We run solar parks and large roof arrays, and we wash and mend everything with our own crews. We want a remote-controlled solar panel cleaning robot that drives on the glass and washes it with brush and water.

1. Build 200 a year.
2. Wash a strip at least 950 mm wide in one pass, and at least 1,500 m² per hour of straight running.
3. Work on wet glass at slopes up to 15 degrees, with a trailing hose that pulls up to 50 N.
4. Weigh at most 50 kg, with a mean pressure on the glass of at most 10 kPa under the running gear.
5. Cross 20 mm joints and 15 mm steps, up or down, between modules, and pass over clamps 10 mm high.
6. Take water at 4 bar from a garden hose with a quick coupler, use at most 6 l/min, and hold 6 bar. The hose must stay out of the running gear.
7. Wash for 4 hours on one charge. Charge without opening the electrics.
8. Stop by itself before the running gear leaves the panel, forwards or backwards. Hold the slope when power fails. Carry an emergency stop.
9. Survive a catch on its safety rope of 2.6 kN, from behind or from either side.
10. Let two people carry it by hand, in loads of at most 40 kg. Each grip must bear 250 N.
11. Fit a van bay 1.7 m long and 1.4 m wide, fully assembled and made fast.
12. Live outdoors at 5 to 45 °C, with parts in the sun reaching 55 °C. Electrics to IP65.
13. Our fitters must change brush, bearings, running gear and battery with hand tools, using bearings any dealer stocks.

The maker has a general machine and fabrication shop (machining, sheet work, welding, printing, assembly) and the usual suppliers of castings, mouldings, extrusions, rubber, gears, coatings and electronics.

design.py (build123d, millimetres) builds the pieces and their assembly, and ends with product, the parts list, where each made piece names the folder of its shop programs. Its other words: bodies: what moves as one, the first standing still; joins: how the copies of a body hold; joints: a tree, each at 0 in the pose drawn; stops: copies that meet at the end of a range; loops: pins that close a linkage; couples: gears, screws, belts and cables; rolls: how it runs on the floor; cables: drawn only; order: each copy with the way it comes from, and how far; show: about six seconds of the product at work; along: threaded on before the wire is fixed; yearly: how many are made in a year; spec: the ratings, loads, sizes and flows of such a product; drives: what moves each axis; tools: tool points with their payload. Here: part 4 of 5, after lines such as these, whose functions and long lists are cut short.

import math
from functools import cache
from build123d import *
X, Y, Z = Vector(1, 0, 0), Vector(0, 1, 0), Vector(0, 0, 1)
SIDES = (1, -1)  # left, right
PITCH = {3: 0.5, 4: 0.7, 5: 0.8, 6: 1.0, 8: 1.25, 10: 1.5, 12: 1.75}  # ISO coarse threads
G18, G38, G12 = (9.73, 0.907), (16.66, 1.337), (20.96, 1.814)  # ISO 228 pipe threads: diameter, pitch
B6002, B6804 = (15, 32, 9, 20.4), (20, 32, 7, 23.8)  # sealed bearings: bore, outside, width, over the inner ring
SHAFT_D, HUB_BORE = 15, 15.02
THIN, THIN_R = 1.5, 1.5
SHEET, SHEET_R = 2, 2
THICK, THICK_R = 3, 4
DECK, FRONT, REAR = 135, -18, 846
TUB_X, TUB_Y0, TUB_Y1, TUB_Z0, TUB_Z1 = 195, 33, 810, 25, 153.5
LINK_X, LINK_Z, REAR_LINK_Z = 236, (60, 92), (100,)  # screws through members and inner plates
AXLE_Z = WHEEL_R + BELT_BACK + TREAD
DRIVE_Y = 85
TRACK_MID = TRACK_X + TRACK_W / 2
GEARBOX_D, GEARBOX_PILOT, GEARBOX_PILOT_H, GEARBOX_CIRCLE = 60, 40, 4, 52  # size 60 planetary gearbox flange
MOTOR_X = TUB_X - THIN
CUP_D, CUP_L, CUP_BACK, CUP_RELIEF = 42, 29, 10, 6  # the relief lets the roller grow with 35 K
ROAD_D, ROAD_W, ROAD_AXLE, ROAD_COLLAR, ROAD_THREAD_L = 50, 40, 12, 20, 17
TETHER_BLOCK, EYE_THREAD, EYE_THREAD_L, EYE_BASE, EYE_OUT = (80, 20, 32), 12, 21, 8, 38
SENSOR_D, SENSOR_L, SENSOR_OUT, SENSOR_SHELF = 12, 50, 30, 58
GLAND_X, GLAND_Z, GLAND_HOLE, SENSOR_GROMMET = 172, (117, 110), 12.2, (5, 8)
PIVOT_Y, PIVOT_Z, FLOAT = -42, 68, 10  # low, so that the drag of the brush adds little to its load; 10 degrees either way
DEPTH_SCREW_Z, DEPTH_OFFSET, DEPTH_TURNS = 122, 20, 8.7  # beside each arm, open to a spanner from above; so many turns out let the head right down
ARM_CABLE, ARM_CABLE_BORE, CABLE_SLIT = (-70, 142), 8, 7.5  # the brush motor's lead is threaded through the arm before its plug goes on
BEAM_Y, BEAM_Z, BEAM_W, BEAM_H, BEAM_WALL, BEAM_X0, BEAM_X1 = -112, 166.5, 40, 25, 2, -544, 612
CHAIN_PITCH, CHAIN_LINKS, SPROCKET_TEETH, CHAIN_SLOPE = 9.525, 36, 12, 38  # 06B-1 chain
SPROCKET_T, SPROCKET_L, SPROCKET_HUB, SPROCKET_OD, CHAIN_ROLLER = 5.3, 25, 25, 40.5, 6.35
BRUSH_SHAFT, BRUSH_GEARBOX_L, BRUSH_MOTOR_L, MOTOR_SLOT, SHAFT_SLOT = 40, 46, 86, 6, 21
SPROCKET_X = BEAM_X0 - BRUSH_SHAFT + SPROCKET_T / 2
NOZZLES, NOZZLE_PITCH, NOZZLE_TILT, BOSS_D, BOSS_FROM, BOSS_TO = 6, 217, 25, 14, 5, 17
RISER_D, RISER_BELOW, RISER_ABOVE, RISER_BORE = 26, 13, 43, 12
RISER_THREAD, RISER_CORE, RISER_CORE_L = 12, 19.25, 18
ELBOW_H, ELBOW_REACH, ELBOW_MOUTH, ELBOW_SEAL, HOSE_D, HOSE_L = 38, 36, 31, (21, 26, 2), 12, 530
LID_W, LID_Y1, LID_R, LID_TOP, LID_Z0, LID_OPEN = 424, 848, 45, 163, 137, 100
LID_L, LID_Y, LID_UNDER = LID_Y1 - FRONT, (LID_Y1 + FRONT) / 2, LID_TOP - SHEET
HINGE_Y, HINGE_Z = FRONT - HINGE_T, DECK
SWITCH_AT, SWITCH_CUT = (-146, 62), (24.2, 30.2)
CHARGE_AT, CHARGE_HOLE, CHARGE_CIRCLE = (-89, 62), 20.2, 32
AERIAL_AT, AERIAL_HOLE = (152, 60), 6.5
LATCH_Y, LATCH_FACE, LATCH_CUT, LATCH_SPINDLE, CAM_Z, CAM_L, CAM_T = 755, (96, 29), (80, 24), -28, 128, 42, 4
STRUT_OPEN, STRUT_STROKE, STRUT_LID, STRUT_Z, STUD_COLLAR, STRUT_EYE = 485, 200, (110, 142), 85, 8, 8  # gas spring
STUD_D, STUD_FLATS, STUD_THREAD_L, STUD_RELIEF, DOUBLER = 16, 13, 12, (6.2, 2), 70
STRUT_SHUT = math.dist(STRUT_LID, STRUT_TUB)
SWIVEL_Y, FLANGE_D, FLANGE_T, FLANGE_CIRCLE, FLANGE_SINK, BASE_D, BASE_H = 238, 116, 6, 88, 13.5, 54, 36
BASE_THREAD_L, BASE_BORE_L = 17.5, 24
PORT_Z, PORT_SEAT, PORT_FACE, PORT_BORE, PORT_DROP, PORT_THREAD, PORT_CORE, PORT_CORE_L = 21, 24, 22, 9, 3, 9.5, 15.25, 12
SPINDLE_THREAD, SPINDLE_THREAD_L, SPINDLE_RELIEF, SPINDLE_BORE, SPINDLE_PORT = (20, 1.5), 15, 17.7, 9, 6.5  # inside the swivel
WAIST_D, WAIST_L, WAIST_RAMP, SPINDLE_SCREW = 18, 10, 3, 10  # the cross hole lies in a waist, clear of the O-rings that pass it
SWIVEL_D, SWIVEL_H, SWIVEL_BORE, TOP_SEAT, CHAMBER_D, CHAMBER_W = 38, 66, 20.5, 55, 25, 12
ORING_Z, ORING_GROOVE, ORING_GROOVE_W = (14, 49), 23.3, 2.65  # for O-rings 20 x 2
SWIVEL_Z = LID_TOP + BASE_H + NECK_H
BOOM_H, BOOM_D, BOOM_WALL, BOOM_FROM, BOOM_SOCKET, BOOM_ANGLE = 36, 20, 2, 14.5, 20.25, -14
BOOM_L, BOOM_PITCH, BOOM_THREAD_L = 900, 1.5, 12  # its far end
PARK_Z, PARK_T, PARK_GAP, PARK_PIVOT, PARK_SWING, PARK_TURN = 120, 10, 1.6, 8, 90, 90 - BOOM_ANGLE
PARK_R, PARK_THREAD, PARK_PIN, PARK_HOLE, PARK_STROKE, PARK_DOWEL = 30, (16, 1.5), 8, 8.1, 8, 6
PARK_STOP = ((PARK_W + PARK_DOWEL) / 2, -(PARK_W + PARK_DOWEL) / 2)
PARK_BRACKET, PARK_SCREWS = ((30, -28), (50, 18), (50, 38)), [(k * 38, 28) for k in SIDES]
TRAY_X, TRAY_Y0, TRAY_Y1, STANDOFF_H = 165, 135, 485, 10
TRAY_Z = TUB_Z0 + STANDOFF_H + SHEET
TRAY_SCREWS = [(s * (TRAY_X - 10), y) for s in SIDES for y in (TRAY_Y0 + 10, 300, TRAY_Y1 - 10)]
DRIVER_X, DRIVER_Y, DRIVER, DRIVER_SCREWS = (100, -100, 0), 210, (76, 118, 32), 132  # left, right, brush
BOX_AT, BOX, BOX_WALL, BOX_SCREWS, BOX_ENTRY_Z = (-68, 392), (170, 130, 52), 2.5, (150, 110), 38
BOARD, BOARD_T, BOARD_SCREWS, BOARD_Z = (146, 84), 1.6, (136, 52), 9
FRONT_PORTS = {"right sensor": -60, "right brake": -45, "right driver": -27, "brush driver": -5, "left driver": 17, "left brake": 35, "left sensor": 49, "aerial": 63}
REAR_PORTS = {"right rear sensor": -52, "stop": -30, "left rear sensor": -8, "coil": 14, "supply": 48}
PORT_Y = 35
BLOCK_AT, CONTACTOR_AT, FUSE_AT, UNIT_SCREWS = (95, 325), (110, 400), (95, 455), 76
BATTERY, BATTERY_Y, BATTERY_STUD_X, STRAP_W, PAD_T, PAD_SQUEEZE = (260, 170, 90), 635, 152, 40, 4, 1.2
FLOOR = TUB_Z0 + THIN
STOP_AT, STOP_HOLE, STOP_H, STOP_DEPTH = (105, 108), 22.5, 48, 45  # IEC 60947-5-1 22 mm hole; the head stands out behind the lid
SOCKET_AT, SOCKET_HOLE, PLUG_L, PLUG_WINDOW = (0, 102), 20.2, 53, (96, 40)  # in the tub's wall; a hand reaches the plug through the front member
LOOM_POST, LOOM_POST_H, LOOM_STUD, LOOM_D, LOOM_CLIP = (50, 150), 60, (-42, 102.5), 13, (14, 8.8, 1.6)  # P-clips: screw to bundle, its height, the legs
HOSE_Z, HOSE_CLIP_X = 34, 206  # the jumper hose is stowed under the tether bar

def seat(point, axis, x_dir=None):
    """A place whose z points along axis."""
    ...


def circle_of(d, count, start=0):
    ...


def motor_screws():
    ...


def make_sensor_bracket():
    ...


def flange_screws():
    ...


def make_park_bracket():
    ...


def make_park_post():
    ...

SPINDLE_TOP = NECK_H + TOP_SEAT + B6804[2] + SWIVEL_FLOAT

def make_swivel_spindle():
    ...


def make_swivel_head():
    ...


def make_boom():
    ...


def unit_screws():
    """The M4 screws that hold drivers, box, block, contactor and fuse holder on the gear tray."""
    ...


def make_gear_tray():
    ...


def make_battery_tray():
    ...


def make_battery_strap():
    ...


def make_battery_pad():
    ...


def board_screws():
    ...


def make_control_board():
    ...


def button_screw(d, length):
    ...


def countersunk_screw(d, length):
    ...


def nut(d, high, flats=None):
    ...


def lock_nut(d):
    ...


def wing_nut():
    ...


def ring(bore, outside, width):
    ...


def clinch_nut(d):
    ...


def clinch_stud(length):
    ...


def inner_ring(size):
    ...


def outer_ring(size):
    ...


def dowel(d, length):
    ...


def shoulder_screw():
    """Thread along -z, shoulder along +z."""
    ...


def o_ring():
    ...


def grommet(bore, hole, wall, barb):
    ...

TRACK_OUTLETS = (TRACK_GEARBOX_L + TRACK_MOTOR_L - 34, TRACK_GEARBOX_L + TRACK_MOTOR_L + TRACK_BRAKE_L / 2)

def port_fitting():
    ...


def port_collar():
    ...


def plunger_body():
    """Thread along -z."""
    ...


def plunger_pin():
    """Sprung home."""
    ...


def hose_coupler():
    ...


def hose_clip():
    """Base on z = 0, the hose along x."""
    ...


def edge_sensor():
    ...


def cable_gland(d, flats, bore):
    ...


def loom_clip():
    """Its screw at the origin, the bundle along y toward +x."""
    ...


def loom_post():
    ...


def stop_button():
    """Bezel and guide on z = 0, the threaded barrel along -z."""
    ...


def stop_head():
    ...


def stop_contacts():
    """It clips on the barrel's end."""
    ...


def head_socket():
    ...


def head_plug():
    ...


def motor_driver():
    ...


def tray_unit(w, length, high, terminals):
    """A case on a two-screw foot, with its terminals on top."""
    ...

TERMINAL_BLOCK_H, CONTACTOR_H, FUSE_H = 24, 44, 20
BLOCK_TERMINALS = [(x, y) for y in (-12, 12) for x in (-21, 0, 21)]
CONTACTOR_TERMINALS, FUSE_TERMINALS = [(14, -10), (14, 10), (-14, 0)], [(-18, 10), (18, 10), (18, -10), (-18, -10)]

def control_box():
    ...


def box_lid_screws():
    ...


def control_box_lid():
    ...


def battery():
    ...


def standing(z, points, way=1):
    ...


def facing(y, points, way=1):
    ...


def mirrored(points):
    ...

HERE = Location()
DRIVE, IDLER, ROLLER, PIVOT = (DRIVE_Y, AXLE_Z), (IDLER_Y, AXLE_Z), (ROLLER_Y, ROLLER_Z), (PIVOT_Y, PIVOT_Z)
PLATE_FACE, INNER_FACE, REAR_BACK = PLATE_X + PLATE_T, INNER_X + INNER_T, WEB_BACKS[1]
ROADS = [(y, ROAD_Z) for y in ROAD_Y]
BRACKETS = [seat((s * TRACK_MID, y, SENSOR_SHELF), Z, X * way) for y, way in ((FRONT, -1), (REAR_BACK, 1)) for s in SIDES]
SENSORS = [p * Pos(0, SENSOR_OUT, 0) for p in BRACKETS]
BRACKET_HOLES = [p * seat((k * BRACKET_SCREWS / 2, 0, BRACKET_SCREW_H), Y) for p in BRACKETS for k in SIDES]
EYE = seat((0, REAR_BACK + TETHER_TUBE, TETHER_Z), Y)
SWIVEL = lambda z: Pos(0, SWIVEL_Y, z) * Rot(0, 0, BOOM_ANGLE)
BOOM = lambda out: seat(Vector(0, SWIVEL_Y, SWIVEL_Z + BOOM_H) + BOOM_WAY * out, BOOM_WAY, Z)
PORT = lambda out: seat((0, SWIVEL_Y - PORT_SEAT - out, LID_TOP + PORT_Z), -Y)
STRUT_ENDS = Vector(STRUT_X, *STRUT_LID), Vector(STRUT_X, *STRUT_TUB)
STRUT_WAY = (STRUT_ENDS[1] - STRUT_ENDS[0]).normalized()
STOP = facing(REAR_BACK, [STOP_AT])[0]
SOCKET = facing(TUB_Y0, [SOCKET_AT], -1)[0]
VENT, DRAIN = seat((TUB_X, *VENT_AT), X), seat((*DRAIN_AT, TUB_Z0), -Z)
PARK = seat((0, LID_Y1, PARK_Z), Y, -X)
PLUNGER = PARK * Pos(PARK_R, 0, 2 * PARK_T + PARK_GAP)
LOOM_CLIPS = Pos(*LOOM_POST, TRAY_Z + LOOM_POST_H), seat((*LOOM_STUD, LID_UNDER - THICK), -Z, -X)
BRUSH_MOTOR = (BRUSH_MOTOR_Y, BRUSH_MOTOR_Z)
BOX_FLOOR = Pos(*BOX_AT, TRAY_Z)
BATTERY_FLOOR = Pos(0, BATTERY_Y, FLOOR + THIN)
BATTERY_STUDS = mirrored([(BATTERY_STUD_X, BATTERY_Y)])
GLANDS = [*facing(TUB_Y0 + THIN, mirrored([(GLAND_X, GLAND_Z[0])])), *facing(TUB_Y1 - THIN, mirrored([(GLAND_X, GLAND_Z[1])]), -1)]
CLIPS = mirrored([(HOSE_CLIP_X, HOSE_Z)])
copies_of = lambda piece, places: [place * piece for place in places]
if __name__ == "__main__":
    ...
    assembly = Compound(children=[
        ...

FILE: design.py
        *copies_of(clinch_nut(6), standing(LID_UNDER - THICK, flange_screws(), -1)),  # Flange nut
        *copies_of(countersunk_screw(6, 16), standing(LID_TOP + FLANGE_T - 0.03, flange_screws())),  # Flange screw
        PORT(0) * port_fitting(),  # Port fitting-1
        PORT(22) * port_collar(),  # Port collar-1
        SWIVEL(LID_TOP + BASE_H) * make_swivel_spindle(),  # Swivel spindle-1
        *copies_of(inner_ring(B6804), [SWIVEL(SWIVEL_Z), SWIVEL(SWIVEL_Z + TOP_SEAT)]),  # Swivel bearing inner
        *copies_of(outer_ring(B6804), [SWIVEL(SWIVEL_Z), SWIVEL(SWIVEL_Z + TOP_SEAT)]),  # Swivel bearing outer
        *copies_of(o_ring(), [SWIVEL(SWIVEL_Z + z) for z in ORING_Z]),  # Swivel seal
        SWIVEL(LID_TOP + BASE_H + SPINDLE_TOP) * ring(6.4, 24, 1.5),  # Swivel washer-1
        SWIVEL(LID_TOP + BASE_H + SPINDLE_TOP + 1.5) * button_screw(6, 10),  # Swivel screw-1
        PARK * make_park_bracket(),  # Park bracket-1
        PARK * Pos(*PARK_STOP, 0) * dowel(PARK_DOWEL, 20),  # Park dowel-1
        PARK * Pos(0, 0, PARK_T) * ring(8.4, 16, PARK_GAP),  # Park washer-1
        PARK * Pos(0, 0, PARK_T + PARK_GAP) * make_park_post(),  # Park post-1
        PARK * Pos(0, 0, PARK_T) * shoulder_screw(),  # Park pivot screw-1
        *copies_of(clinch_nut(6), [PARK * seat((*p, -THIN), -Z) for p in PARK_SCREWS]),  # Park nut
        *copies_of(countersunk_screw(6, 16), [PARK * Pos(*p, PARK_T - 0.03) for p in PARK_SCREWS]),  # Park screw
        PLUNGER * plunger_body(),  # Park plunger-1
        PLUNGER * plunger_pin(),  # Park pin-1
        SWIVEL(SWIVEL_Z) * make_swivel_head(),  # Swivel head-1
        BOOM(BOOM_FROM) * make_boom(),  # Boom-1
        BOOM(BOOM_FROM + BOOM_L) * hose_coupler(),  # Hose coupler-1
        seat((-HOSE_L / 2, REAR_BACK + 13, HOSE_Z), X) * ring(8, HOSE_D, HOSE_L),  # Jumper hose-1
        *copies_of(hose_clip(), facing(REAR_BACK, CLIPS)),  # Hose clip
        *copies_of(button_screw(4, 6), facing(TUB_Y1, CLIPS, -1)),  # Clip screw
        # electrics
        *copies_of(make_sensor_bracket(), BRACKETS),  # Sensor bracket
        *copies_of(clinch_nut(4), [p * Pos(0, 0, SHEET) for p in BRACKET_HOLES]),  # Bracket nut
        *copies_of(button_screw(4, 8), [p * seat((0, 0, -SHEET), -Z) for p in BRACKET_HOLES]),  # Bracket screw
        *copies_of(edge_sensor(), SENSORS),  # Edge sensor
        *copies_of(nut(SENSOR_D, 4, 17), [p * Pos(0, 0, z) for z in (SHEET, -4) for p in SENSORS]),  # Sensor nut
        *copies_of(grommet(*SENSOR_GROMMET, SHEET, 1), facing(FRONT, mirrored([(TRACK_MID, GLAND_Z[0])]))),  # Sensor grommet
        *copies_of(cable_gland(12, 15, 5), GLANDS),  # Cable gland
        *copies_of(nut(12, 4, 17), [p * Pos(0, 0, -wall) * Rot(180, 0, 0) for p, wall in zip([*GLANDS, VENT], (THIN, THIN, *[THIN + SHEET] * 2, THIN))]),  # Gland nut
        STOP * stop_button(),  # Stop button-1
        STOP * stop_head(),  # Stop button head-1
        STOP * seat((0, 0, -SHEET - THIN), -Z) * nut(22, 6, 27),  # Stop button nut-1
        STOP * stop_contacts(),  # Stop contact block-1
        SOCKET * head_socket(),  # Head socket-1
        SOCKET * Pos(0, 0, -THIN - 4) * nut(20, 4, 24),  # Head socket nut-1
        SOCKET * head_plug(),  # Head plug-1
        *copies_of(ring(4, 7.1, STANDOFF_H), standing(TUB_Z0, TRAY_SCREWS)),  # Standoff
        HERE * make_gear_tray(),  # Gear tray-1
        *copies_of(clinch_nut(4), standing(TRAY_Z - SHEET, unit_screws(), -1)),  # Tray nut
        *copies_of(button_screw(4, 8), standing(TRAY_Z, TRAY_SCREWS)),  # Tray screw
        *copies_of(motor_driver(), standing(TRAY_Z, [(x, DRIVER_Y) for x in DRIVER_X])),  # Motor driver
        Pos(*BLOCK_AT, TRAY_Z) * tray_unit(62, 44, TERMINAL_BLOCK_H, BLOCK_TERMINALS),  # Distribution block-1
        Pos(*CONTACTOR_AT, TRAY_Z) * tray_unit(52, 42, CONTACTOR_H, CONTACTOR_TERMINALS),  # Contactor-1
        Pos(*FUSE_AT, TRAY_Z) * tray_unit(56, 42, FUSE_H, FUSE_TERMINALS),  # Fuse holder-1
        *copies_of(button_screw(4, 8), standing(TRAY_Z + 3, unit_screws()[:-4]) + standing(TRAY_Z + BOX_WALL, unit_screws()[-4:])),  # Unit screw
        BOX_FLOOR * control_box(),  # Control box-1
        BOX_FLOOR * Pos(0, 0, BOARD_Z) * make_control_board(),  # Control board-1
        *copies_of(button_screw(3, 6), [BOX_FLOOR * Pos(*p, BOARD_Z + BOARD_T) for p in board_screws()]),  # Board screw
        BOX_FLOOR * Pos(0, 0, BOX[2]) * control_box_lid(),  # Control box lid-1
        *copies_of(button_screw(3, 10), [BOX_FLOOR * Pos(*p, BOX[2] + 3) for p in box_lid_screws()]),  # Box lid screw
        *copies_of(clinch_stud(16), standing(TUB_Z0, BATTERY_STUDS)),  # Battery stud
        Pos(0, BATTERY_Y, FLOOR) * make_battery_tray(),  # Battery tray-1
        BATTERY_FLOOR * battery(),  # Battery-1
        BATTERY_FLOOR * make_battery_strap(),  # Battery strap-1
        BATTERY_FLOOR * Pos(0, 0, BATTERY[2] - PAD_SQUEEZE) * make_battery_pad(),  # Battery pad-1
        *copies_of(ring(5.1, 9.2, 1.2), standing(FLOOR + THIN + SHEET, BATTERY_STUDS)),  # Wing washer
        *copies_of(wing_nut(), standing(FLOOR + THIN + SHEET + 1.2, BATTERY_STUDS)),  # Wing nut
        Pos(*LOOM_POST, TRAY_Z) * loom_post(),  # Loom post-1
        *copies_of(loom_clip(), LOOM_CLIPS),  # Loom clip
        *copies_of(button_screw(5, 10), [seat((*LOOM_POST, TRAY_Z - SHEET), -Z), LOOM_CLIPS[0] * Pos(0, 0, LOOM_CLIP[2])]),  # Loom screw
        seat((*LOOM_STUD, LID_UNDER), -Z) * clinch_stud(12),  # Loom stud-1
        LOOM_CLIPS[1] * Pos(0, 0, LOOM_CLIP[2]) * lock_nut(5),  # Loom nut-1
    ])


# ---------------------------------------------------------------- pieces
SHEET_AL, BAR_AL, STAINLESS, ACETAL = "aluminium 5052-H32", "aluminium 6061-T6", "stainless steel 304", "acetal (POM)"
BLUE, SLATE, GLOSS_BLACK, BLACK = "#66748f paint", "#3d4557 paint", "#1c1b1e paint", "black plastic"


def thread(d, start, end, male=False):
    d, pitch = d if isinstance(d, tuple) else (d, PITCH[d])
    return {"male": male, "d": d, "pitch": pitch, "from": list(start), "to": list(end)}


def axial(d, z0, z1, male=False, at=(0, 0)):
    return thread(d, (*tuple(at)[:2], z0), (*tuple(at)[:2], z1), male)


def made(material, finish, *names, **more):
    return {name: {"folder": name.lower().replace(" ", "_"), "material": material, "finish": finish, **more} for name in names}


def standard(size, *names, **more):
    return {name: {"bought": size, "material": STAINLESS, **more} for name in names}


def unit(sold_as, material, finish, grams, **more):
    return {"bought": sold_as, "material": material, "finish": finish, "grams": grams, **more}


TRACK_GEARMOTOR = "brushless gear motor 24 V 100 W, 40:1, with Hall sensors and 24 V 6 W spring-applied brake"
BRUSH_GEARMOTOR = "brushless gear motor 24 V 150 W, 10:1, with Hall sensors, IP65"
ROLLER_CHAIN, GAS_SPRING = "roller chain 06B-1 simplex, 36 pitches, stainless", "gas spring 8/18, stroke 200, length 485, 150 N, with eyes"
LID_HINGE, LID_LATCH = "butt hinge 52 x 52, die-cast, countersunk M5", "flat quarter-turn latch 96 x 29 with cam and stirrup, IP65"
MAIN_SWITCH, STOP_BUTTON = "rocker switch 24 V 30 A with splash flap, IP65", "emergency stop button for a 22 mm hole, 38 mm head, turn to release, 2 NC, 24 V 6 A, IP66"
CONTROL_BOX, HEAD_CONNECTOR = "sealed enclosure 170 x 130 x 55 with membrane entries, IP65", "circular connector M20, 8 poles, 20 A, keyed, IP67"
PORT_FITTING, INLET_ELBOW, AERIAL = "push-in fitting G3/8 for 12 mm tube", "push-in elbow G1/2 for 12 mm tube", "stub aerial 433 MHz on SMA bulkhead socket"
SEALED_6002, SEALED_6804 = "sealed stainless ball bearing 6002-2RS, 15 x 32 x 9", "sealed stainless ball bearing 6804-2RS, 20 x 32 x 7"
PARK_PLUNGER, SWIVEL_EYE = "short index plunger M16 x 1.5, pin 8, stroke 8, stainless", "swivel eye bolt M12 on ball races, stainless, working load 5 kN in any direction"
SPRUNG = {"material": "stainless spring steel 301", "flexible": True}
M12_FINE, M12_GLAND, M20, M22, SMA = (12, 1), (12, 1.5), (20, 1.5), (22, 1.5), (6.35, 0.706)

pieces = {
    **made(SHEET_AL, SLATE, "Tub", "Front member", "Rear member", "Left inner plate", "Right inner plate", "Sensor bracket"),
    **made(SHEET_AL, BLUE, "Left deck cover", "Right deck cover", "Hood", "Hood cheek", "Chain guard", "Motor cover"),
    **made(SHEET_AL, GLOSS_BLACK, "Lid top", "Lid skirt", "Lid stiffener"),
    **made(SHEET_AL, "aluminium", "Gear tray", "Battery tray", "Battery strap", "Latch keeper", "Strut doubler"),
    **made(BAR_AL, SLATE, "Outer plate", "End plate", "Drive plate", "Clevis", "Tension lug"),
    **made(BAR_AL, BLUE, "Beam", "Head arm", "Depth fork"),
    **made(BAR_AL, GLOSS_BLACK, "Hinge bar"),
    **made(BAR_AL, "aluminium", "Idler hub", "Bearing spacer", "Bearing cartridge", "Tether bar", "Tether block", "Tether plate", "Park bracket", "Park post"),
    **made(BAR_AL, "aluminium", "Handle angle", "End block", "Tub spacer", "Frame spacer", "Drive housing", "Bearing cup", "Roller hub", "Short hood spacer", "Long hood spacer", "Guard post", "Swivel base", "Wheel hub", "Roller axle"),
    **made(STAINLESS, "chrome", "Handle", "Handle foot"),
    **made(STAINLESS, "stainless steel", "Drive shaft", "Coupling sleeve", "Idler axle", "Pivot pin", "Drive stub", "Idle stub", "Strut stud", "Swivel spindle", "Swivel head", "Boom"),
    **made(STAINLESS, SLATE, "Spray pipe", "Nozzle boss", "Pipe plug", "Riser"),
    **made(ACETAL, "white plastic", "Drive wheel", "Idler wheel", "Road roller"),
    **made("foam", "black rubber", "Lid gasket", "Battery pad"),
    **made("FR4", "green plastic", "Control board"),
    **standard("ISO4762 M4x20", "Post screw"),
    **standard("ISO4762 M5x14", "Handle screw"),
    **standard("ISO4762 M5x20", "Brush motor screw"),
    **standard("ISO4762 M5x35", "Wheel screw"),
    **standard("ISO4762 M5x80", "Track motor screw"),
    **standard("ISO4762 M6x14", "Clevis screw"),
    **standard("ISO4762 M6x16", "Rear bolt"),
    **standard("ISO4762 M6x25", "Tether bolt"),
    **standard("ISO4762 M6x40", "Cheek bolt"),
    **standard("ISO4762 M6x70", "Cross bolt"),
    **standard("ISO7380 M3x6", "Board screw"),
    **standard("ISO7380 M3x10", "Socket screw", "Box lid screw"),
    **standard("ISO7380 M4x6", "Clip screw"),
    **standard("ISO7380 M4x8", "Latch screw", "Bracket screw", "Tray screw", "Unit screw"),
    **standard("ISO7380 M4x10", "Guard screw"),
    **standard("ISO7380 M4x16", "Retainer screw"),
    **standard("ISO7380 M5x8", "Skirt screw", "Hood screw"),
    **standard("ISO7380 M5x10", "Angle screw", "Loom screw"),
    **standard("ISO7380 M6x10", "Cover screw", "Swivel screw"),
    **standard("ISO7380 M6x12", "Pipe screw", "Tab screw"),
    **standard("ISO7380 M6x14", "Tub screw", "Inner plate screw", "Spacer screw"),
    **standard("ISO7380 M6x16", "Outer plate screw", "Lug screw"),
    **standard("ISO7380 M6x25", "End screw"),
    **standard("ISO7380 M6x55", "Cheek screw"),
    **standard("ISO7380 M8x20", "Beam screw"),
    **standard("ISO10642 M5x14", "Hinge screw", finish="blackened steel"),
    **standard("ISO10642 M6x16", "Flange screw", "Park screw"),
    **standard("ISO4017 M6x100", "Inner draw screw"),
    **standard("ISO4017 M6x70", "Outer draw screw"),
    **standard("ISO4017 M6x35", "Seat screw"),
    **standard("ISO4017 M8x45", "Depth screw"),
    **standard("ISO4026 M5x5", "Sprocket screw"),
    **standard("ISO4026 M8x35", "Roller cup stud"),
    **standard("ISO4032 M3", "Socket screw nut"),
    **standard("ISO4032 M6", "Draw nut", "Seat nut"),
    **standard("ISO4032 M8", "Strut nut"),
    **standard("ISO4035 M8", "Depth nut"),
    **standard("ISO7040 M5", "Loom nut"),
    **standard("ISO7040 M6", "Rear nut", "Cheek nut", "Cross nut"),
    **standard("ISO7040 M8", "Roller cup nut"),
    **standard("ISO7040 M10", "Roller nut"),
    **standard("DIN315 M5", "Wing nut"),
    **standard("spring lock washer M5, DIN 127 B, 5.1 x 9.2 x 1.2", "Wing washer"),
    **standard("ISO7089 M5", "Wheel washer", "Brush motor washer"),
    **standard("ISO7089 M8", "Beam washer", "Park washer"),
    **standard("wide washer 6.4 x 24 x 1.5", "Swivel washer"),
    **standard("ISO2338 4x12", "End dowel"),
    **standard("ISO2338 6x20", "Park dowel"),
    **standard("ISO7089 M12", "Roller washer"),
    **standard("CLINCH M4", "Bracket nut", "Tray nut"),
    **standard("CLINCH M5", "Angle nut", "Skirt nut", "Hood nut", "Hinge clinch nut"),
    **standard("CLINCH M6", "Cover nut", "Front tab nut", "Rear tab nut", "Flange nut", "Seat clinch nut", "Park nut"),
    **standard("STANDOFF M4x10", "Standoff"),
    **standard("STUD M5x12", "Loom stud"),
    **standard("STUD M5x16", "Battery stud"),
    **{f"{place} bearing {race}": unit(SEALED_6002, "stainless steel 420", "stainless steel", grams) for place in ("Drive", "Idler", "Brush") for race, grams in (("inner", 9), ("outer", 22))},
    **{f"Swivel bearing {race}": unit(SEALED_6804, "stainless steel 420", "stainless steel", grams) for race, grams in (("inner", 6), ("outer", 12))},
    **standard("ORING 20x2", "Swivel seal", material="rubber EPDM"),
    **standard("shaft circlip DIN 471 8 x 0.8, groove 7.6 x 0.9", "Strut circlip", **SPRUNG),
    **standard("R-clip 2 mm, for 8 to 10 mm pin, DIN11024, stainless A2", "Pivot clip", **SPRUNG),
    **standard("shaft circlip DIN 471 12 x 1, groove 11.5 x 1.1", "Roller circlip", **SPRUNG),
    **standard("shaft circlip DIN 471 15 x 1, groove 14.3 x 1.1", "Drive circlip", "Idler circlip", "Brush circlip", **SPRUNG),
    **standard("bore circlip DIN 472 32 x 1.2, groove 33.7 x 1.3", "Housing circlip", **SPRUNG),
    **standard("parallel key DIN 6885 A 5 x 5 x 20", "Sleeve key", "Wheel key", "Sprocket key"),
    "Tether swivel": unit(SWIVEL_EYE, STAINLESS, "stainless steel", 85, threads=[axial(EYE_THREAD, 0, -EYE_THREAD_L, True)]),
    "Tether eye": unit(SWIVEL_EYE, STAINLESS, "stainless steel", 125),
    "Breather": unit("pressure equalising plug M12 x 1.5 with ePTFE membrane, IP67", "PA6", BLACK, 2, threads=[axial(M12_GLAND, 0, -8, True)]),
    "Drain": unit("enclosure drain plug M12 x 1.5 with check valve, IP66", "PA6", BLACK, 2, threads=[axial(M12_GLAND, 0, -8, True)]),
    "Drain nut": unit("slotted lock nut M12 x 1.5", "PA6", BLACK, 1, threads=[axial(M12_GLAND, 0, 5)]),
    "Park pivot screw": unit("shoulder screw 8 x 12, M6, ISO 7379, stainless", STAINLESS, "stainless steel", 12, threads=[axial(6, 0, -11, True)]),
    "Park plunger": unit(PARK_PLUNGER, STAINLESS, "stainless steel", 28, threads=[axial(PARK_THREAD, 0, -PARK_T, True)]),
    "Park pin": unit(PARK_PLUNGER, STAINLESS, BLACK, 30),
    "Lip seal": unit("rotary shaft seal DIN 3760 AS 17 x 30 x 7, double lip, stainless spring", "rubber NBR", "black rubber", 5),
    "Pivot bush": unit("flanged plain bush 10 x 12 x 5", ACETAL, "grey plastic", 0.5),
    "Grommet": unit("split rubber grommet 10 x 14 x 1.5", "rubber EPDM", "black rubber", 1),
    "Arm grommet": unit("rubber grommet 8 x 12 x 8", "rubber EPDM", "black rubber", 1),
    "Sensor grommet": unit("rubber grommet 5 x 8 x 2", "rubber EPDM", "black rubber", 0.3),
    "Track": unit("track belt T10 x 1660 x 70, corded, with 10 mm guide lugs and siped soft rubber pads, friction 0.7 on wet glass", "rubber", "black rubber", 1110),
    "Track motor": unit(TRACK_GEARMOTOR, "steel", "black paint", 1950, threads=[axial(5, 0, -14, at=p) for p in motor_screws()]),
    "Track motor shaft": unit(TRACK_GEARMOTOR, "steel", "steel", 65),
    "Brush motor": unit(BRUSH_GEARMOTOR, "steel", "black paint", 1600, threads=[axial(5, 0, -14, at=p) for p in circle_of(GEARBOX_CIRCLE, 4, -CHAIN_SLOPE)]),
    "Brush motor shaft": unit(BRUSH_GEARMOTOR, "steel", "steel", 85),
    "Sprocket": unit("sprocket 06B-1, 12 teeth, bore 15, keyway 5", STAINLESS, "stainless steel", 75, threads=[thread(5, *[(0, d / 2, (SPROCKET_L - SPROCKET_T) / 2) for d in (SPROCKET_HUB, SHAFT_D)])]),
    "Chain": unit(ROLLER_CHAIN, STAINLESS, "stainless steel", 140),
    "Roller brush": unit("roller brush 150 x 1100 for solar panel washers, nylon 612 bristle 0.2 mm, tufted in PP tube 57 x 45", "PP", "white plastic", 1370),
    "Nozzle": unit("flat fan nozzle G1/8, 110 degrees, 0.7 l/min at 3 bar", "brass C360", "brass", 17, threads=[axial(G18, 0, -7, True)]),
    "Inlet elbow": unit(INLET_ELBOW, ACETAL, BLACK, 27, threads=[axial(G12, 0, -9, True)]),
    "Elbow guide ring": unit(INLET_ELBOW, STAINLESS, "stainless steel", 3),
    "Elbow washer": unit("nylon washer for G1/2, 21 x 26 x 2", "PA6", "white plastic", 0.4),
    "Port fitting": unit(PORT_FITTING, "brass C360", "nickel", 40, threads=[axial(G38, 0, -8, True)]),
    "Port collar": unit(PORT_FITTING, ACETAL, BLACK, 1),
    "Hose coupler": unit("garden hose quick coupler plug with M20 x 1.5 socket", BAR_AL, "aluminium", 22, threads=[axial(M20, 0, 2 - BOOM_THREAD_L)]),
    "Jumper hose": unit("polyurethane tube 12 x 8, 530 long", "TPU", BLACK, 40, tube=HOSE_D),
    "Hose clip": unit("tube clip 12 mm with M4 insert", "PA6", BLACK, 3, threads=[axial(4, 0, 6)]),
    "Hinge upper leaf": unit(LID_HINGE, "zinc", "black paint", 45),
    "Hinge lower leaf": unit(LID_HINGE, "zinc", "black paint", 48),
    "Latch case": unit(LID_LATCH, "zinc", "chrome", 110, threads=[axial(4, -18, -10, at=(x, 0)) for x in (0, 24)]),
    "Latch stirrup": unit(LID_LATCH, "steel", "zinc steel", 32),
    "Latch handle": unit(LID_LATCH, "zinc", "chrome", 45, threads=[axial(4, CAM_Z - LID_TOP - CAM_T + 0.1, CAM_Z - LID_TOP - CAM_T + 10)]),
    "Latch cam": unit(LID_LATCH, "steel", "zinc steel", 21),
    "Gas spring tube": unit(GAS_SPRING, "steel", "black paint", 150),
    "Gas spring rod": unit(GAS_SPRING, "steel", "chrome", 100),
    "Main switch": unit(MAIN_SWITCH, "PA6", BLACK, 16),
    "Main switch rocker": unit(MAIN_SWITCH, "PC", "#c9454b plastic", 2),
    "Main switch flap": unit(MAIN_SWITCH, "PC", "clear", 3),
    "Charging socket": unit("flanged charging socket 29.4 V 10 A, 3 poles, with screw cap, IP65", "zinc", "nickel", 38),
    "Aerial socket": unit(AERIAL, "brass C360", "brass", 14, threads=[axial(SMA, 0, -10, True)]),
    "Aerial": unit(AERIAL, "TPU", BLACK, 6),
    "Aerial nut": unit("SMA panel nut 1/4-36", "brass C360", "brass", 0.5, threads=[axial(SMA, 0, 2)]),
    "Edge sensor": unit("ultrasonic edge sensor M12, 24 V 0.5 W, NPN, 20 to 150 mm, IP67", "brass C360", "nickel", 25, threads=[axial(M12_FINE, -20, SENSOR_L - 24, True)]),
    "Sensor nut": unit("sensor nut M12 x 1", "brass C360", "nickel", 4, threads=[axial(M12_FINE, 0, 4)]),
    "Cable gland": unit("cable gland M12 x 1.5 for 3 to 5 mm, IP68", "PA6", BLACK, 4, threads=[axial(M12_GLAND, 0, -12, True)]),
    "Loom clip": unit("rubber-lined P-clip for a 13 mm bundle, screw M5", "steel", "zinc steel", 7.5),
    "Loom post": unit("hex spacer M5 x 60, tapped at both ends", BAR_AL, "aluminium", 8, threads=[axial(5, 0, 12), axial(5, LOOM_POST_H, LOOM_POST_H - 12)]),
    "Gland nut": unit("gland lock nut M12 x 1.5", "PA6", BLACK, 1, threads=[axial(M12_GLAND, 0, 4)]),
    "Stop button": unit(STOP_BUTTON, "PC", "yellow plastic", 22, threads=[axial(M22, 0, -16, True)]),
    "Stop button nut": unit("panel nut M22 x 1.5", "PA6", BLACK, 2, threads=[axial(M22, 0, 6)]),
    "Stop contact block": unit(STOP_BUTTON, "PA6", "grey plastic", 28),
    "Stop button head": unit(STOP_BUTTON, "PA6", "red plastic", 18),
    "Head socket": unit(HEAD_CONNECTOR + ", panel socket", "PA6", BLACK, 14, threads=[axial(M20, 0, -16, True), axial(M20, 3, 13, True)]),
    "Head socket nut": unit("panel nut M20 x 1.5", "PA6", BLACK, 1, threads=[axial(M20, 0, 4)]),
    "Head plug": unit(HEAD_CONNECTOR + ", cable plug with screw ring", "PA6", BLACK, 24, threads=[axial(M20, 5, 13)]),
    "Motor driver": unit("brushless motor driver 24 V, 10 A rated, 20 A peak, potted, IP65", BAR_AL, "black paint", 260),
    "Distribution block": unit("two-pole distribution block 60 A, covered", "PA6", "grey plastic", 70),
    "Contactor": unit("sealed DC contactor 24 V 50 A, coil 24 V 3 W", "PBT-GF30", BLACK, 130),
    "Fuse holder": unit("covered two-way fuse holder with fuses 32 V 30 A and 32 V 2 A", "PA6", BLACK, 55),
    "Control box": unit(CONTROL_BOX, "PC", "light grey plastic", 190, threads=[*[axial(3, BOARD_Z, BOARD_Z - 7, at=p) for p in board_screws()], *[axial(3, BOX[2], BOX[2] - 10, at=p) for p in box_lid_screws()]]),
    "Control box lid": unit(CONTROL_BOX + ", lid", "PC", "clear", 75),
    "Lift label": unit("self-adhesive outdoor label 60 x 110 x 0.5, printed: take the brush head off before lifting", "PC", "yellow plastic", 4),
    "Battery": unit("lithium-ion battery pack 25.2 V 25.6 Ah with BMS protection, thermistor and 15 A charging fuse, 40 A, IP65", "ABS", "#24508f plastic", 4300),
}
for name, threads in {
    "Bearing cup": [axial(8, 0, CUP_BACK)],
    "Roller axle": [axial(10, 0, -ROAD_THREAD_L, True)],
    "Strut stud": [axial(8, -STUD_RELIEF[1], -STUD_THREAD_L, True)],
    "Nozzle boss": [axial(G18, BOSS_TO, BOSS_FROM)],
    "Riser": [axial(G12, RISER_ABOVE, RISER_ABOVE - RISER_THREAD)],
    "Swivel base": [axial(SPINDLE_THREAD, BASE_H, BASE_H - BASE_THREAD_L), thread(G38, (0, -PORT_SEAT, PORT_Z), (0, PORT_THREAD - PORT_SEAT, PORT_Z))],
    "Swivel spindle": [axial(SPINDLE_THREAD, -3, -SPINDLE_THREAD_L, True), axial(6, SPINDLE_TOP, SPINDLE_TOP - SPINDLE_SCREW)],
    "Park post": [axial(PARK_THREAD, PARK_T, 0, at=(PARK_R, 0))],
    "Park bracket": [axial(6, PARK_T, 0)],
    "Tether block": [thread(EYE_THREAD, (0, 0, 0), (0, -TETHER_BLOCK[1], 0))],
    "Boom": [axial(M20, BOOM_L, BOOM_L - BOOM_THREAD_L, True)],
}.items():
    pieces[name]["threads"] = threads


# ---------------------------------------------------------------- bodies and joints
def some(name, *numbers):
    return [f"{name}-{k}" for k in numbers]


def every(name, count, first=1):
    return some(name, *range(first, first + count))


def one(*names, k=1):
    return [f"{name}-{k}" for name in names]


def joined(how, copies, *hosts):
    """The copies, shared out in consecutive runs among the hosts."""
    return [[copy, hosts[k * len(hosts) // len(copies)], how] for k, copy in enumerate(copies)]


def hinge(name, on, moves, at, axis, **more):
    return {"name": name, "type": "hinge", "on": on, "moves": moves, "at": list(at), "axis": list(axis), **more}


TRACKS = ((1, "left", 1), (2, "right", -1))  # copy number, name, side
bodies = {
    "frame": ["Tub-1"],
    **{f"{side} wheel": [*one("Track motor shaft", "Coupling sleeve", "Drive shaft", "Sleeve key", "Wheel key", "Bearing spacer", "Wheel hub", "Drive wheel", k=k), *every("Wheel washer", 3, 3 * k - 2), *every("Wheel screw", 3, 3 * k - 2),
                         *some("Drive bearing inner", k, k + 2), *some("Drive circlip", k, k + 2)] for k, side, _ in TRACKS},
    **{f"{side} idler": [*one("Idler wheel", "Idler hub", k=k), *some("Idler bearing outer", k, k + 2), *every("Wheel washer", 3, 3 * k + 4), *every("Wheel screw", 3, 3 * k + 4)] for k, side, _ in TRACKS},
    **{f"road roller {k}": [f"Road roller-{k}"] for k in range(1, 2 * len(ROADS) + 1)},
    **{f"{side} depth screw": [f"Depth screw-{k}"] for k, side, _ in TRACKS},
    "head": [
        *one("Beam", "End plate", "Drive plate", "Roller cup stud", "Roller cup nut", "Hood", "Short hood spacer", "Long hood spacer", "Cheek bolt", "Cheek nut", "Cheek screw", "Spray pipe", "Riser", "Inlet elbow",
             "Elbow washer", "Elbow guide ring", "Bearing cartridge", "Chain", "Brush motor", "Motor cover", "Grommet", "Arm grommet", "Chain guard", "Bearing cup"), "Housing circlip-3",
        *[copy for name in ("Head arm", "Depth fork", "End block", "Beam washer", "Hood cheek", "Pipe plug", "Pipe screw", "Guard post", "Post screw", "Guard screw") for copy in every(name, 2)],
        *[copy for name in ("Pivot bush", "Beam screw", "End screw", "End dowel", "Hood nut", "Hood screw", "Brush motor washer", "Brush motor screw") for copy in every(name, 4)],
        *every("Brush bearing outer", 3), *every("Retainer screw", 3), *every("Nozzle boss", NOZZLES), *every("Nozzle", NOZZLES)],
    "roller": [*one("Roller brush", "Drive stub", "Idle stub", "Brush circlip", "Sprocket key", "Sprocket", "Sprocket screw"),
               *[copy for name in ("Roller hub", "Cross bolt", "Cross nut") for copy in every(name, 2)], *every("Brush bearing inner", 3)],
    "brush motor shaft": ["Brush motor shaft-1", *one("Sprocket", "Sprocket screw", k=2)],

    "lid": [
        *one("Lid top", "Lid skirt", "Lid stiffener", "Hinge bar", "Lid gasket", "Latch case", "Latch stirrup", "Strut stud", "Strut nut", "Strut circlip", "Main switch", "Main switch rocker", "Main switch flap",
             "Charging socket", "Aerial socket", "Aerial nut", "Aerial", "Swivel base", "Port fitting", "Port collar", "Swivel spindle", "Swivel washer", "Swivel screw", "Loom stud", "Loom nut",
             "Park bracket", "Park dowel", "Park washer", "Park pivot screw"), "Loom clip-2",
        *[copy for name in ("Hinge upper leaf", "Latch screw", "Swivel bearing inner", "Park screw", "Park nut") for copy in every(name, 2)],
        *[copy for name in ("Hinge screw", "Socket screw", "Socket screw nut", "Flange nut", "Flange screw") for copy in every(name, 4)]],
    "latch": [*one("Latch handle", "Latch cam"), "Latch screw-3"],
    "boom": [*one("Swivel head", "Boom", "Hose coupler"), *every("Swivel bearing outer", 2), *every("Swivel seal", 2)],
    "park post": one("Park post", "Park plunger"),
    "park pin": ["Park pin-1"],
    "tether eye": ["Tether eye-1"],
    "strut tube": ["Gas spring tube-1"],
    "strut rod": ["Gas spring rod-1"],
}
# Screws in tapped holes, clinch nuts and plain nuts take medium threadlocker. The spindle's thread and the pipe threads take thread sealant,
# and whatever passes a wall of tub or lid is bedded in sealant. These films are neither drawn nor listed
joins = [
    *joined("press", every("Standoff", 6) + every("Battery stud", 2), "Tub-1"),
    *joined("press", every("Cover nut", 8), "Front member-1", "Rear member-1"),
    *joined("press", every("Front tab nut", 4) + every("Hinge clinch nut", 4), "Front member-1"),
    *joined("press", every("Rear tab nut", 4) + every("Seat clinch nut", 2), "Rear member-1"),
    *joined("press", every("Park nut", 2), "Lid skirt-1"),
    ["Park dowel-1", "Park bracket-1", "press"],
    *joined("press", every("Angle nut", 4), *every("Handle angle", 2)),
    *joined("press", every("Skirt nut", 2), *every("Outer plate", 2)),
    *joined("press", every("Bracket nut", 8), *every("Sensor bracket", 4)),
    *joined("press", every("Tray nut", len(unit_screws())), "Gear tray-1"),
    *joined("press", every("Hood nut", 4), "Hood-1"),
    *joined("press", [*every("Flange nut", 4), "Loom stud-1"], "Lid stiffener-1"),
    *joined("press", every("Lip seal", 2), *every("Drive housing", 2)),
    *joined("press", every("Idler bearing outer", 4), *every("Idler hub", 2) * 2),
    *joined("press", some("Brush bearing outer", 1, 3), "Bearing cartridge-1"),
    *joined("press", every("Roller hub", 2), "Roller brush-1"),
    *joined("press", every("End dowel", 4), *every("End block", 2)),
    *joined("press", every("Swivel bearing outer", 2), "Swivel head-1"),
    *joined("press", every("Pivot bush", 4), *every("Head arm", 2) * 2),
    *joined("weld", every("Head arm", 2), "Beam-1"),
    *joined("weld", every("Depth fork", 2), *every("Head arm", 2)),
    *joined("weld", every("Hood cheek", 2), "Hood-1"),  # TIG; the seams, and the lip's ends beside them, are dressed round before coating
    *joined("weld", [*every("Nozzle boss", NOZZLES), *every("Pipe plug", 2), "Riser-1"], "Spray pipe-1"),
    *joined("weld", one("Lid skirt", "Hinge bar", "Lid stiffener"), "Lid top-1"),
    ["Boom-1", "Swivel head-1", "weld"],
    ["Strut doubler-1", "Tub-1", "glue"],
    ["Lid gasket-1", "Lid top-1", "glue"],
    ["Battery pad-1", "Battery strap-1", "glue"],
    *joined("glue", every("Lift label", 2), "Left deck cover-1", "Right deck cover-1"),
    ["Main switch-1", "Lid top-1", "snap"],
    *joined("snap", every("Pivot clip", 2), *every("Pivot pin", 2)),
    *joined("clamp", every("Hose clip", 2), "Jumper hose-1"),
]
joints = [
    *[hinge(f"{side} track", "frame", f"{side} wheel", (s * TRACK_MID, *DRIVE), X) for _, side, s in TRACKS],
    *[hinge(f"{side} idler", "frame", f"{side} idler", (s * TRACK_MID, *IDLER), X) for _, side, s in TRACKS],
    *[hinge(f"road roller {k + 1}", "frame", f"road roller {k + 1}", (x, *p), X) for k, (x, p) in enumerate((s * TRACK_MID, p) for s in SIDES for p in ROADS)],
    # As drawn the head hangs on its depth screws and the bristles just touch the glass; turned out, the screws let them down by 17 mm, and they bend.
    *[{"name": f"{side} depth screw", "type": "screw", "on": "frame", "moves": f"{side} depth screw", "at": [s * (LINK_X - DEPTH_OFFSET), FRONT, DEPTH_SCREW_Z], "axis": list(-Y), "pitch": PITCH[8],
       "range": [0, 360 * DEPTH_TURNS], "holds_by": one("Depth nut", "Depth screw", k=k)} for k, side, s in TRACKS],
    hinge("head float", "frame", "head", (0, *PIVOT), -X, range=[-FLOAT, FLOAT], after={f"{side} depth screw": 360 * DEPTH_TURNS for _, side, _ in TRACKS}, holds_by="load"),
    hinge("brush", "head", "roller", (0, *ROLLER), -X),
    hinge("brush motor", "head", "brush motor shaft", (SPROCKET_X, *BRUSH_MOTOR), -X),
    hinge("lid", "frame", "lid", (0, HINGE_Y, HINGE_Z), X, range=[0, LID_OPEN], after={"boom swivel": PARK_TURN, "park post": PARK_SWING, "latch": 90}, holds_by=["Gas spring tube-1", "Gas spring rod-1"]),
    hinge("latch", "lid", "latch", (LATCH_SPINDLE, LATCH_Y, LID_TOP), -Z, range=[0, 90], holds_by=["Latch handle-1", "Latch case-1"]),
    hinge("boom swivel", "lid", "boom", (0, SWIVEL_Y, SWIVEL_Z), Z, holds_by="load"),
    hinge("park post", "lid", "park post", PARK.position, Y, range=[0, PARK_SWING], after={"park pin": PARK_STROKE}, holds_by=["Park pin-1", "Park bracket-1"]),
    {"name": "park pin", "type": "slide", "on": "park post", "moves": "park pin", "at": list(PLUNGER.position), "axis": list(Y), "range": [0, PARK_STROKE], "holds_by": ["Park pin-1", "Park plunger-1"]},
    hinge("tether swivel", "frame", "tether eye", EYE.position, Y, holds_by="load"),
    hinge("strut eye", "lid", "strut tube", STRUT_ENDS[0], X),
    {"name": "strut stroke", "type": "slide", "on": "strut tube", "moves": "strut rod", "at": list(STRUT_ENDS[1]), "axis": list(STRUT_WAY), "range": [0, STRUT_OPEN - STRUT_SHUT]},
]
stops = [
    {"joint": "head float", "at": -FLOAT, "between": ["Depth fork-1", "Depth screw-1"]},
    {"joint": "head float", "at": FLOAT, "between": ["Head arm-1", "Clevis-1"]},
    *[{"joint": "park post", "at": at, "between": ["Park post-1", "Park dowel-1"]} for at in (0, PARK_SWING)],
    {"joint": "lid", "at": 0, "between": ["Lid top-1", "Seat screw-1"]},
    {"joint": "lid", "at": LID_OPEN, "between": ["Gas spring rod-1", "Gas spring tube-1"]},
]
couples = [
    *[{"follows": f"{side} idler", "drive": f"{side} track", "between": one("Idler wheel", "Drive wheel", k=k), "belt": f"Track-{k}"} for k, side, _ in TRACKS],
    *[{"follows": f"road roller {n}", "drive": f"{side} track", "between": [f"Road roller-{n}", f"Drive wheel-{k}"], "belt": f"Track-{k}"} for k, side, _ in TRACKS for n in range(3 * k - 2, 3 * k + 1)],
    {"follows": "brush motor", "drive": "brush", "between": ["Sprocket-2", "Sprocket-1"], "belt": "Chain-1"},
]


# ---------------------------------------------------------------- cables
def cable(d, colour, *points, body=None, beyond=()):
    """Its way on the frame, and beyond on the lid or the head; the corners are rounded to a little over three diameters."""
    corners = [Vector(p) for p in (*points, *beyond)]
    ways = [(b - a).normalized() for a, b in zip(corners, corners[1:])]
    through = []
    for k, (p, a, b) in enumerate(zip(corners, ways[:1] + ways, ways + ways[-1:])):
        on, reach = "frame" if k < len(points) else body, 3.3 * d * math.tan(math.radians(a.get_angle(b)) / 2)
        through += [[on, list(p - a * reach), list(a)], [on, list(p + b * reach), list(b)]] if reach > 0.01 else [[on, list(p), list(a)]]
    return {"d": d, "finish": f"{colour} rubber", "through": through}


def to_lid(d, colour, lane, start, end):
    """One of the four cables that share the two P-clips. The loop between them is 360 long; the open lid takes 285."""
    low, high = [(clip * Pos(LOOM_CLIP[0], 0, LOOM_CLIP[1])).position for clip in LOOM_CLIPS]
    loop = [low + Y * 60, Vector(low.X, 52, low.Z), Vector(-10, 52, 122), Vector(-10, 165, 136), Vector(high.X, 165, high.Z), high - Y * 26]
    sides = [Z.cross(b - a).normalized() for a, b in zip(loop, loop[1:])]
    loop = [p + (a + b) * (2.6 * lane[0] / (1 + a.dot(b))) + Z * 2.6 * lane[1] for p, a, b in zip(loop, sides[:1] + sides, sides + sides[-1:])]
    return cable(d, colour, *start, *loop[:3], body="lid", beyond=(*loop[3:], *end))


def over(a, b, z):
    """Up from one terminal, across at z and down to the other."""
    return a, (a[0], a[1], z), (b[0], b[1], z), b


def from_board(port):
    """From a plug on the board out through the box's wall."""
    way, x = (-1, FRONT_PORTS[port]) if port in FRONT_PORTS else (1, REAR_PORTS[port])
    x, y, z = BOX_AT[0] + x, BOX_AT[1], TRAY_Z + BOX_ENTRY_Z
    return (x, y + way * PORT_Y, TRAY_Z + BOARD_Z + BOARD_T), (x, y + way * PORT_Y, z), (x, y + way * (BOX[1] / 2 + 20), z)


def risen(port, z):
    points = from_board(port)
    return *points, (*points[-1][:2], z)


def terminal(at, high, p):
    return at[0] + p[0], at[1] + p[1], TRAY_Z + high + 5


def driver_plug(k, x, y):
    return DRIVER_X[k] + x, DRIVER_Y + y, TRAY_Z + DRIVER[2] + 8


def to_sensor(s, end):
    """From inside the tub through a gland to the sensor at the front (0) or rear (1) of side s; the front one passes a grommet in the member."""
    x, y, z = s * TRACK_MID, SENSORS[2 * end].position.Y, GLAND_Z[end]
    way = ((s * GLAND_X, 765), (s * GLAND_X, y)) if end else ((s * GLAND_X, 75), (s * GLAND_X, 4), (x, 4))
    return *[(*p, z) for p in way], (x, y, z), (x, y, SENSOR_SHELF + SENSOR_L - 20)


PLUS, MINUS = [[terminal(BLOCK_AT, TERMINAL_BLOCK_H, p) for p in BLOCK_TERMINALS[k:k + 3]] for k in (0, 3)]
CONTACT_OUT, CONTACT_IN, COIL = [terminal(CONTACTOR_AT, CONTACTOR_H, p) for p in CONTACTOR_TERMINALS]
FUSE_IN, FUSE_OUT, CONTROL_IN, CONTROL_OUT = [terminal(FUSE_AT, FUSE_H, p) for p in FUSE_TERMINALS]
PACK_Y, PACK_Z = BATTERY_Y - BATTERY[1] / 2 - 10, FLOOR + THIN + 66
SWITCH_TABS = [(SWITCH_AT[0] + k * 6, SWITCH_AT[1], LID_TOP - 30) for k in SIDES]
OUTLET = lambda s, k: (s * (MOTOR_X - TRACK_OUTLETS[k]), DRIVE_Y, AXLE_Z + 33)
LANES = (104, 112, 120, 128, 136, 144)  # heights at which the runs cross the bay
SOCKET_X, SOCKET_Z = SOCKET_AT
(STOP_X, STOP_Z), PLUG_Y = STOP_AT, TUB_Y0 - PLUG_L

# Rails: the pack gives 25.2 V, 17.5 A rated and 35 A for seconds, through the 30 A fuse and the main switch (6 mm2) to the contactor.
#   Drive rail 25.2 V, 35 A peak: contactor, distribution block, three drivers (2 x 2.5 mm2, 20 A peak each).
#   Control rail 25.2 V, 1 A: from ahead of the contactor through the 2 A fuse to the board, which makes 3.3 V, 0.2 A for its controller and radio.
# Track motors (5 A, 10 A peak): left and right driver, by the motors' own phase and Hall cables.
# Brush motor (7.5 A, 15 A peak): middle driver, head socket in the tub's wall, head plug, cable through the right arm.
# Brakes (0.25 A each) and contactor coil (0.12 A): board outputs, all fed through the stop button's two contacts in series, which so cut the drives and set the brakes.
# Four edge sensors (20 mA each): board inputs, through the glands. Aerial: coaxial lead. Charging socket: two cores to the pack's fused charging port.
# Signal leads pass glands and box entries with their crimped contacts bare; the keyed housings are clicked on at the board, before the box is shut.
# Plugs on the board: supply JST VH, stop button Micro-Fit; JST XH with 2 poles for brakes and coil, 3 for sensors, 4 for drivers. Like plugs have like pins.
# The rear leads follow the side walls, so that strap and pack lift straight out.
# The ties that bundle the runs in the bay are left out
cables = [
    cable(5, "red", (FUSE_IN[0], PACK_Y, PACK_Z), (*FUSE_IN[:2], PACK_Z), FUSE_IN),
    to_lid(5, "red", (1, -1), (FUSE_OUT, (*FUSE_OUT[:2], LANES[5]), (70, 340, LANES[5])), ((*SWITCH_TABS[0][:2], LANES[1]), SWITCH_TABS[0])),
    to_lid(5, "red", (-1, -1), (CONTACT_IN, (*CONTACT_IN[:2], LANES[4]), (62, 320, LANES[4])), ((*SWITCH_TABS[1][:2], LANES[0]), SWITCH_TABS[1])),
    cable(4, "red", *over(CONTACT_IN, CONTROL_IN, LANES[1])),
    cable(5, "red", *over(CONTACT_OUT, PLUS[2], LANES[1])),
    cable(5, "black", (103, PACK_Y, PACK_Z), (103, 500, PACK_Z), (155, 440, PACK_Z), (155, MINUS[2][1], PACK_Z), (*MINUS[2][:2], PACK_Z), MINUS[2]),
    *[cable(4, colour, *over(row[tap], driver_plug(k, x, 48), z + 5 * k)) for k, tap in enumerate((1, 0, 0)) for colour, row, x, z in (("red", PLUS, -22, LANES[0] - 8), ("black", MINUS, -14, LANES[1]))],
    cable(2, "red", *[Vector(p) - X * 1.25 for p in risen("supply", LANES[3])], (*CONTROL_OUT[:2], LANES[3]), CONTROL_OUT),
    cable(2, "black", *[Vector(p) + X * 1.25 for p in risen("supply", LANES[2])], (*MINUS[1][:2], LANES[2]), MINUS[1]),
    cable(4, "grey", *risen("coil", LANES[1]), (*COIL[:2], LANES[1]), COIL),
    cable(4, "yellow", *risen("stop", LANES[2]), (GLAND_X + 10, 525, LANES[2]), (GLAND_X + 10, 738, LANES[2]), (STOP_X, 738, STOP_Z), (STOP_X, REAR_BACK - STOP_DEPTH, STOP_Z)),
    *[cable(4, "grey", *risen(port, z), (*driver_plug(k, 18, 48)[:2], z), driver_plug(k, 18, 48)) for k, (port, z) in enumerate((("left driver", LANES[3]), ("right driver", LANES[0]), ("brush driver", LANES[0])))],
    *[cable(7, "black", *over(driver_plug(k - 1, 0, -48), OUTLET(s, 0), LANES[3] - 4)) for k, _, s in TRACKS],
    *[cable(4, "blue", *risen(f"{side} brake", LANES[3]), (s * 34, 200, LANES[3]), (*OUTLET(s, 1)[:2], LANES[3]), OUTLET(s, 1)) for _, side, s in TRACKS],
    cable(7, "black", driver_plug(2, 0, -48), (*driver_plug(2, 0, -48)[:2], SOCKET_Z), (SOCKET_X, TUB_Y0 + 16, SOCKET_Z)),
    cable(7, "black", (SOCKET_X, PLUG_Y, SOCKET_Z), *[(SOCKET_X - out, PLUG_Y - 26, SOCKET_Z) for out in (0, 90)], body="head",
          beyond=((35 - LINK_X, *ARM_CABLE), (BEAM_X0 + BRUSH_GEARBOX_L + BRUSH_MOTOR_L + 5, *ARM_CABLE))),
    *[cable(4, "grey", *risen(f"{side} sensor", GLAND_Z[0]), (s * 135, 285, GLAND_Z[0]), (s * 135 + 25 * min(s, 0), 115, GLAND_Z[0]), *to_sensor(s, 0)) for _, side, s in TRACKS],
    *[cable(4, "grey", *risen(f"{side} rear sensor", GLAND_Z[1]), (s * GLAND_X, 525, GLAND_Z[1]), *to_sensor(s, 1)) for _, side, s in TRACKS],
    to_lid(1.37, "black", (1, 1), (*risen("aerial", LANES[5]), (66, 290, LANES[5])), ((130, 66, LANES[4]), (*AERIAL_AT, LANES[4]), (*AERIAL_AT, LID_TOP - 10))),  # U.FL pigtail
    to_lid(5, "orange", (-1, 1), ((-90, PACK_Y, PACK_Z), (-90, 515, PACK_Z), (-90, 500, LANES[5] + 6), (60, 300, LANES[5] + 6)), ((-65, 70, LANES[1]), (*CHARGE_AT, LANES[1]), (*CHARGE_AT, LID_TOP - 20))),
]


# ---------------------------------------------------------------- order of assembly
def put(copies, *moves):
    """One step; the moves lead from the copies' place outward."""
    step = {"put": [copies] if isinstance(copies, str) else copies}
    if len(moves) == 1:
        step.update({"from": list(moves[0].normalized()), "travel": moves[0].length})
    elif moves:
        step["path"] = [list(move) for move in moves]
    return step


def group(name, first, *steps):
    return {"group": name, "steps": [put(first), *steps]}


def bearing(place, k):
    return one(f"{place} bearing inner", f"{place} bearing outer", k=k)


LIFT = Z * 250


def side_frame_steps(k, side, s):
    out, pair, four = X * s, lambda name: every(name, 2, 2 * k - 1), lambda name: every(name, 4, 4 * k - 3)
    roads = lambda name: every(name, 3, 3 * k - 2)
    return [
        put(one("Track motor", "Track motor shaft", k=k), out * -30, LIFT),
        group(f"{side} drive shaft", f"Drive shaft-{k}", put(bearing("Drive", k + 2), out * -80), put(f"Bearing spacer-{k}", out * -80), put(bearing("Drive", k), out * -60),
              put(f"Drive circlip-{k}", out * -50), put(f"Sleeve key-{k}", Z * 30)),
        group(f"{side} drive", f"Drive housing-{k}", put(f"@{side} drive shaft", out * -200), put(f"Housing circlip-{k}", out * -80), put(f"Coupling sleeve-{k}", out * -80), put(f"Lip seal-{k}", out * 120)),
        put(f"@{side} drive", out * 60),
        put(pair("Tub spacer"), out * 200),
        put(pair("Tub screw"), out * -25, LIFT),
        group(
            f"{side} side frame", f"{side.title()} inner plate-1", put(roads("Roller axle"), out * 40), put(roads("Roller nut"), out * -70),
            put(f"Frame spacer-{k}", out * 120), put(f"Spacer screw-{k}", out * -70), put(f"Idler axle-{k}", out * 170), put(f"Idler circlip-{k + 2}", out * -70)),
        put(f"@{side} side frame", out * 200),
        put(four("Track motor screw"), out * 230),
        put(pair("Inner plate screw"), out * 160),
    ]


def track_steps(k, side, s):
    """Wheels and road rollers are laid over the lugs of the slack belt, and go on their shafts with it."""
    out, pair, three = X * s, lambda name: every(name, 2, 2 * k - 1), lambda name, n=k: every(name, 3, 3 * n - 2)
    bolted = lambda wheel, n: (put(wheel, out * -60), put(three("Wheel washer", n), out * -40), put(three("Wheel screw", n), out * -70))
    return [
        put(f"Wheel key-{k}", Z * 10, out * 130),
        group(f"{side} drive wheel", f"Wheel hub-{k}", *bolted(f"Drive wheel-{k}", k)),
        group(f"{side} idler", f"Idler hub-{k}", put(bearing("Idler", k), out * -50), put(bearing("Idler", k + 2), out * 50), *bolted(f"Idler wheel-{k}", k + 2)),
        group(f"{side} track", f"Track-{k}", put(f"@{side} drive wheel", Y * 40, out * 100), put(f"@{side} idler", Y * -40, out * 100), put(three("Road roller"), Z * 15, out * 100)),
        put(f"@{side} track", out * 150),
        put([f"Drive circlip-{k + 2}", f"Idler circlip-{k}", *three("Roller washer")], out * 100),
        put(three("Roller circlip"), out * 100),
        group(f"{side} outer plate", f"Outer plate-{k}", put(f"Skirt nut-{k}", out * -20), put(f"Tension lug-{k}", out * 40), put(pair("Lug screw"), out * -40)),
        put(f"@{side} outer plate", out * 70),
        put([*every("Tab screw", 4, 4 * k - 3), f"Outer plate screw-{k}"], out * 50),
        put(f"Draw nut-{k}", out * 40),
        put(f"Draw nut-{k + 2}", Y * -12, Z * -90),
        put(one("Outer draw screw", "Inner draw screw", k=k), Y * 160),
    ]


def member_steps(end, name, *fittings):
    four, out = lambda piece: every(piece, 4, 4 * end + 1), Y if end else -Y
    return [
        *[group(f"sensor {k}", f"Sensor bracket-{k}", put(every("Bracket nut", 2, 2 * k - 1), out * 50), put(f"Sensor nut-{k}", Z * 50), put(f"Edge sensor-{k}", Z * 70), put(f"Sensor nut-{k + 4}", Z * -40)) for k in (2 * end + 1, 2 * end + 2)],
        group(
            f"{name.lower()} member", f"{name} member-1", put(four("Cover nut"), Z * -120), *[put(every(f"{name} tab nut", 2, 2 * k - 1), X * (-8 * s), Y * 60) for k, _, s in TRACKS],
            *fittings, *[put(f"@sensor {k}", out * 70) for k in (2 * end + 1, 2 * end + 2)], put(four("Bracket screw"), out * -70)),
        put(f"@{name.lower()} member", out * 70),
    ]


def cover_steps(k, side, s):
    out, pair = X * s, lambda name: every(name, 2, 2 * k - 1)
    return [
        group(f"{side} handle angle", f"Handle angle-{k}", put(pair("Angle nut"), out * -40)),
        group(f"{side} cover", f"{side.title()} deck cover-1", put(f"@{side} handle angle", Z * -50), put(pair("Handle foot"), Z * 20), put(f"Handle-{k}", Z * 20), put(pair("Handle screw"), Z * -50), put(f"Lift label-{k}", Z * 20)),
        put(f"@{side} cover", Z * 80),
        put([*pair("Angle screw"), f"Skirt screw-{k}"], out * 40),
    ]


ROLLER_ENDS = ((1, "Drive stub-1", -X), (2, "Idle stub-1", X))
order = [
    put("Tub-1"),
    put(every("Standoff", 6) + every("Battery stud", 2), Z * -30),
    put("Strut doubler-1", X * 20),
    *[step for track in TRACKS for step in side_frame_steps(*track)],
    put(every("Cable gland", 2), Y * 20, LIFT),
    put([*every("Gland nut", 2), "Head socket-1"], Y * -70),
    put("Head socket nut-1", Y * 16, LIFT),
    put("Breather-1", X * 15, LIFT),
    put("Gland nut-5", X * -20, LIFT),
    put("Drain-1", Z * -20),
    put("Drain nut-1", LIFT),
    *member_steps(0, "Front", put(every("Hinge clinch nut", 4), Y * 60), put(every("Sensor grommet", 2), Y * -20)),
    put(every("Clevis", 2), Y * -50),
    put(every("Clevis screw", 4), Y * 20, Z * -130),
    put(every("Depth nut", 2), Y * -40),
    put(every("Depth screw", 2), Y * -70),
    *member_steps(1, "Rear", put(every("Seat clinch nut", 2), Z * -120), put(every("Hose clip", 2), Y * 50), put(every("Clip screw", 2), Y * -20)),
    group("tether", "Tether bar-1", put("Tether block-1", X * 310), put(one("Tether swivel", "Tether eye"), Y * 40)),
    put("@tether", Y * 60),
    put("Latch keeper-1", LIFT),
    put(every("Rear bolt", 6) + every("Tether bolt", 4), Y * 130),
    put(every("Tether plate", 2), Y * -25, LIFT),
    put(every("Rear nut", 10), Y * -45, LIFT),
    put(every("Cable gland", 2, 3), Y * -20, LIFT),
    put(every("Gland nut", 2, 3), Y * 120),
    put(one("Stop button", "Stop button head"), Y * 140),
    put("Stop button nut-1", Y * -30, LIFT),
    put("Stop contact block-1", Y * -15, LIFT),
    put(every("Seat nut", 2), LIFT),
    put(every("Seat screw", 2), LIFT),
    *[step for track in TRACKS for step in track_steps(*track)],
    group(
        "gear tray", "Gear tray-1", put(every("Tray nut", len(unit_screws())), Z * -20), put([*every("Motor driver", 3), *one("Distribution block", "Contactor", "Fuse holder", "Control box")], Z * 80), put(every("Unit screw", 16), Z * 80),
        put("Control board-1", Z * 80), put(every("Board screw", 4), Z * 80),
        put("Loom post-1", Z * 80), put("Loom screw-1", Z * -20), put("Loom clip-1", Z * 20), put("Loom screw-2", Z * 20)),
    put("@gear tray", LIFT),
    put(every("Tray screw", 6), LIFT),
    put("Control box lid-1", LIFT),
    put(every("Box lid screw", 4), LIFT),
    put("Battery tray-1", LIFT),
    put("Battery-1", LIFT),
    group("strap", "Battery strap-1", put("Battery pad-1", Z * -120)),
    put("@strap", LIFT),
    put(every("Wing washer", 2), LIFT),
    put(every("Wing nut", 2), LIFT),
    put("Jumper hose-1", Y * 130),
    *[step for track in TRACKS for step in cover_steps(*track)],
    put(every("Cover screw", 8), Z * 60),
    group("swivel", "Swivel base-1", put("Swivel spindle-1", Z * 30)),
    group("skirt", "Lid skirt-1", put(every("Park nut", 2), Y * -10, Z * -30)),
    group("stiffener", "Lid stiffener-1", put(every("Flange nut", 4), Z * -40), put("Loom stud-1", Z * 20)),
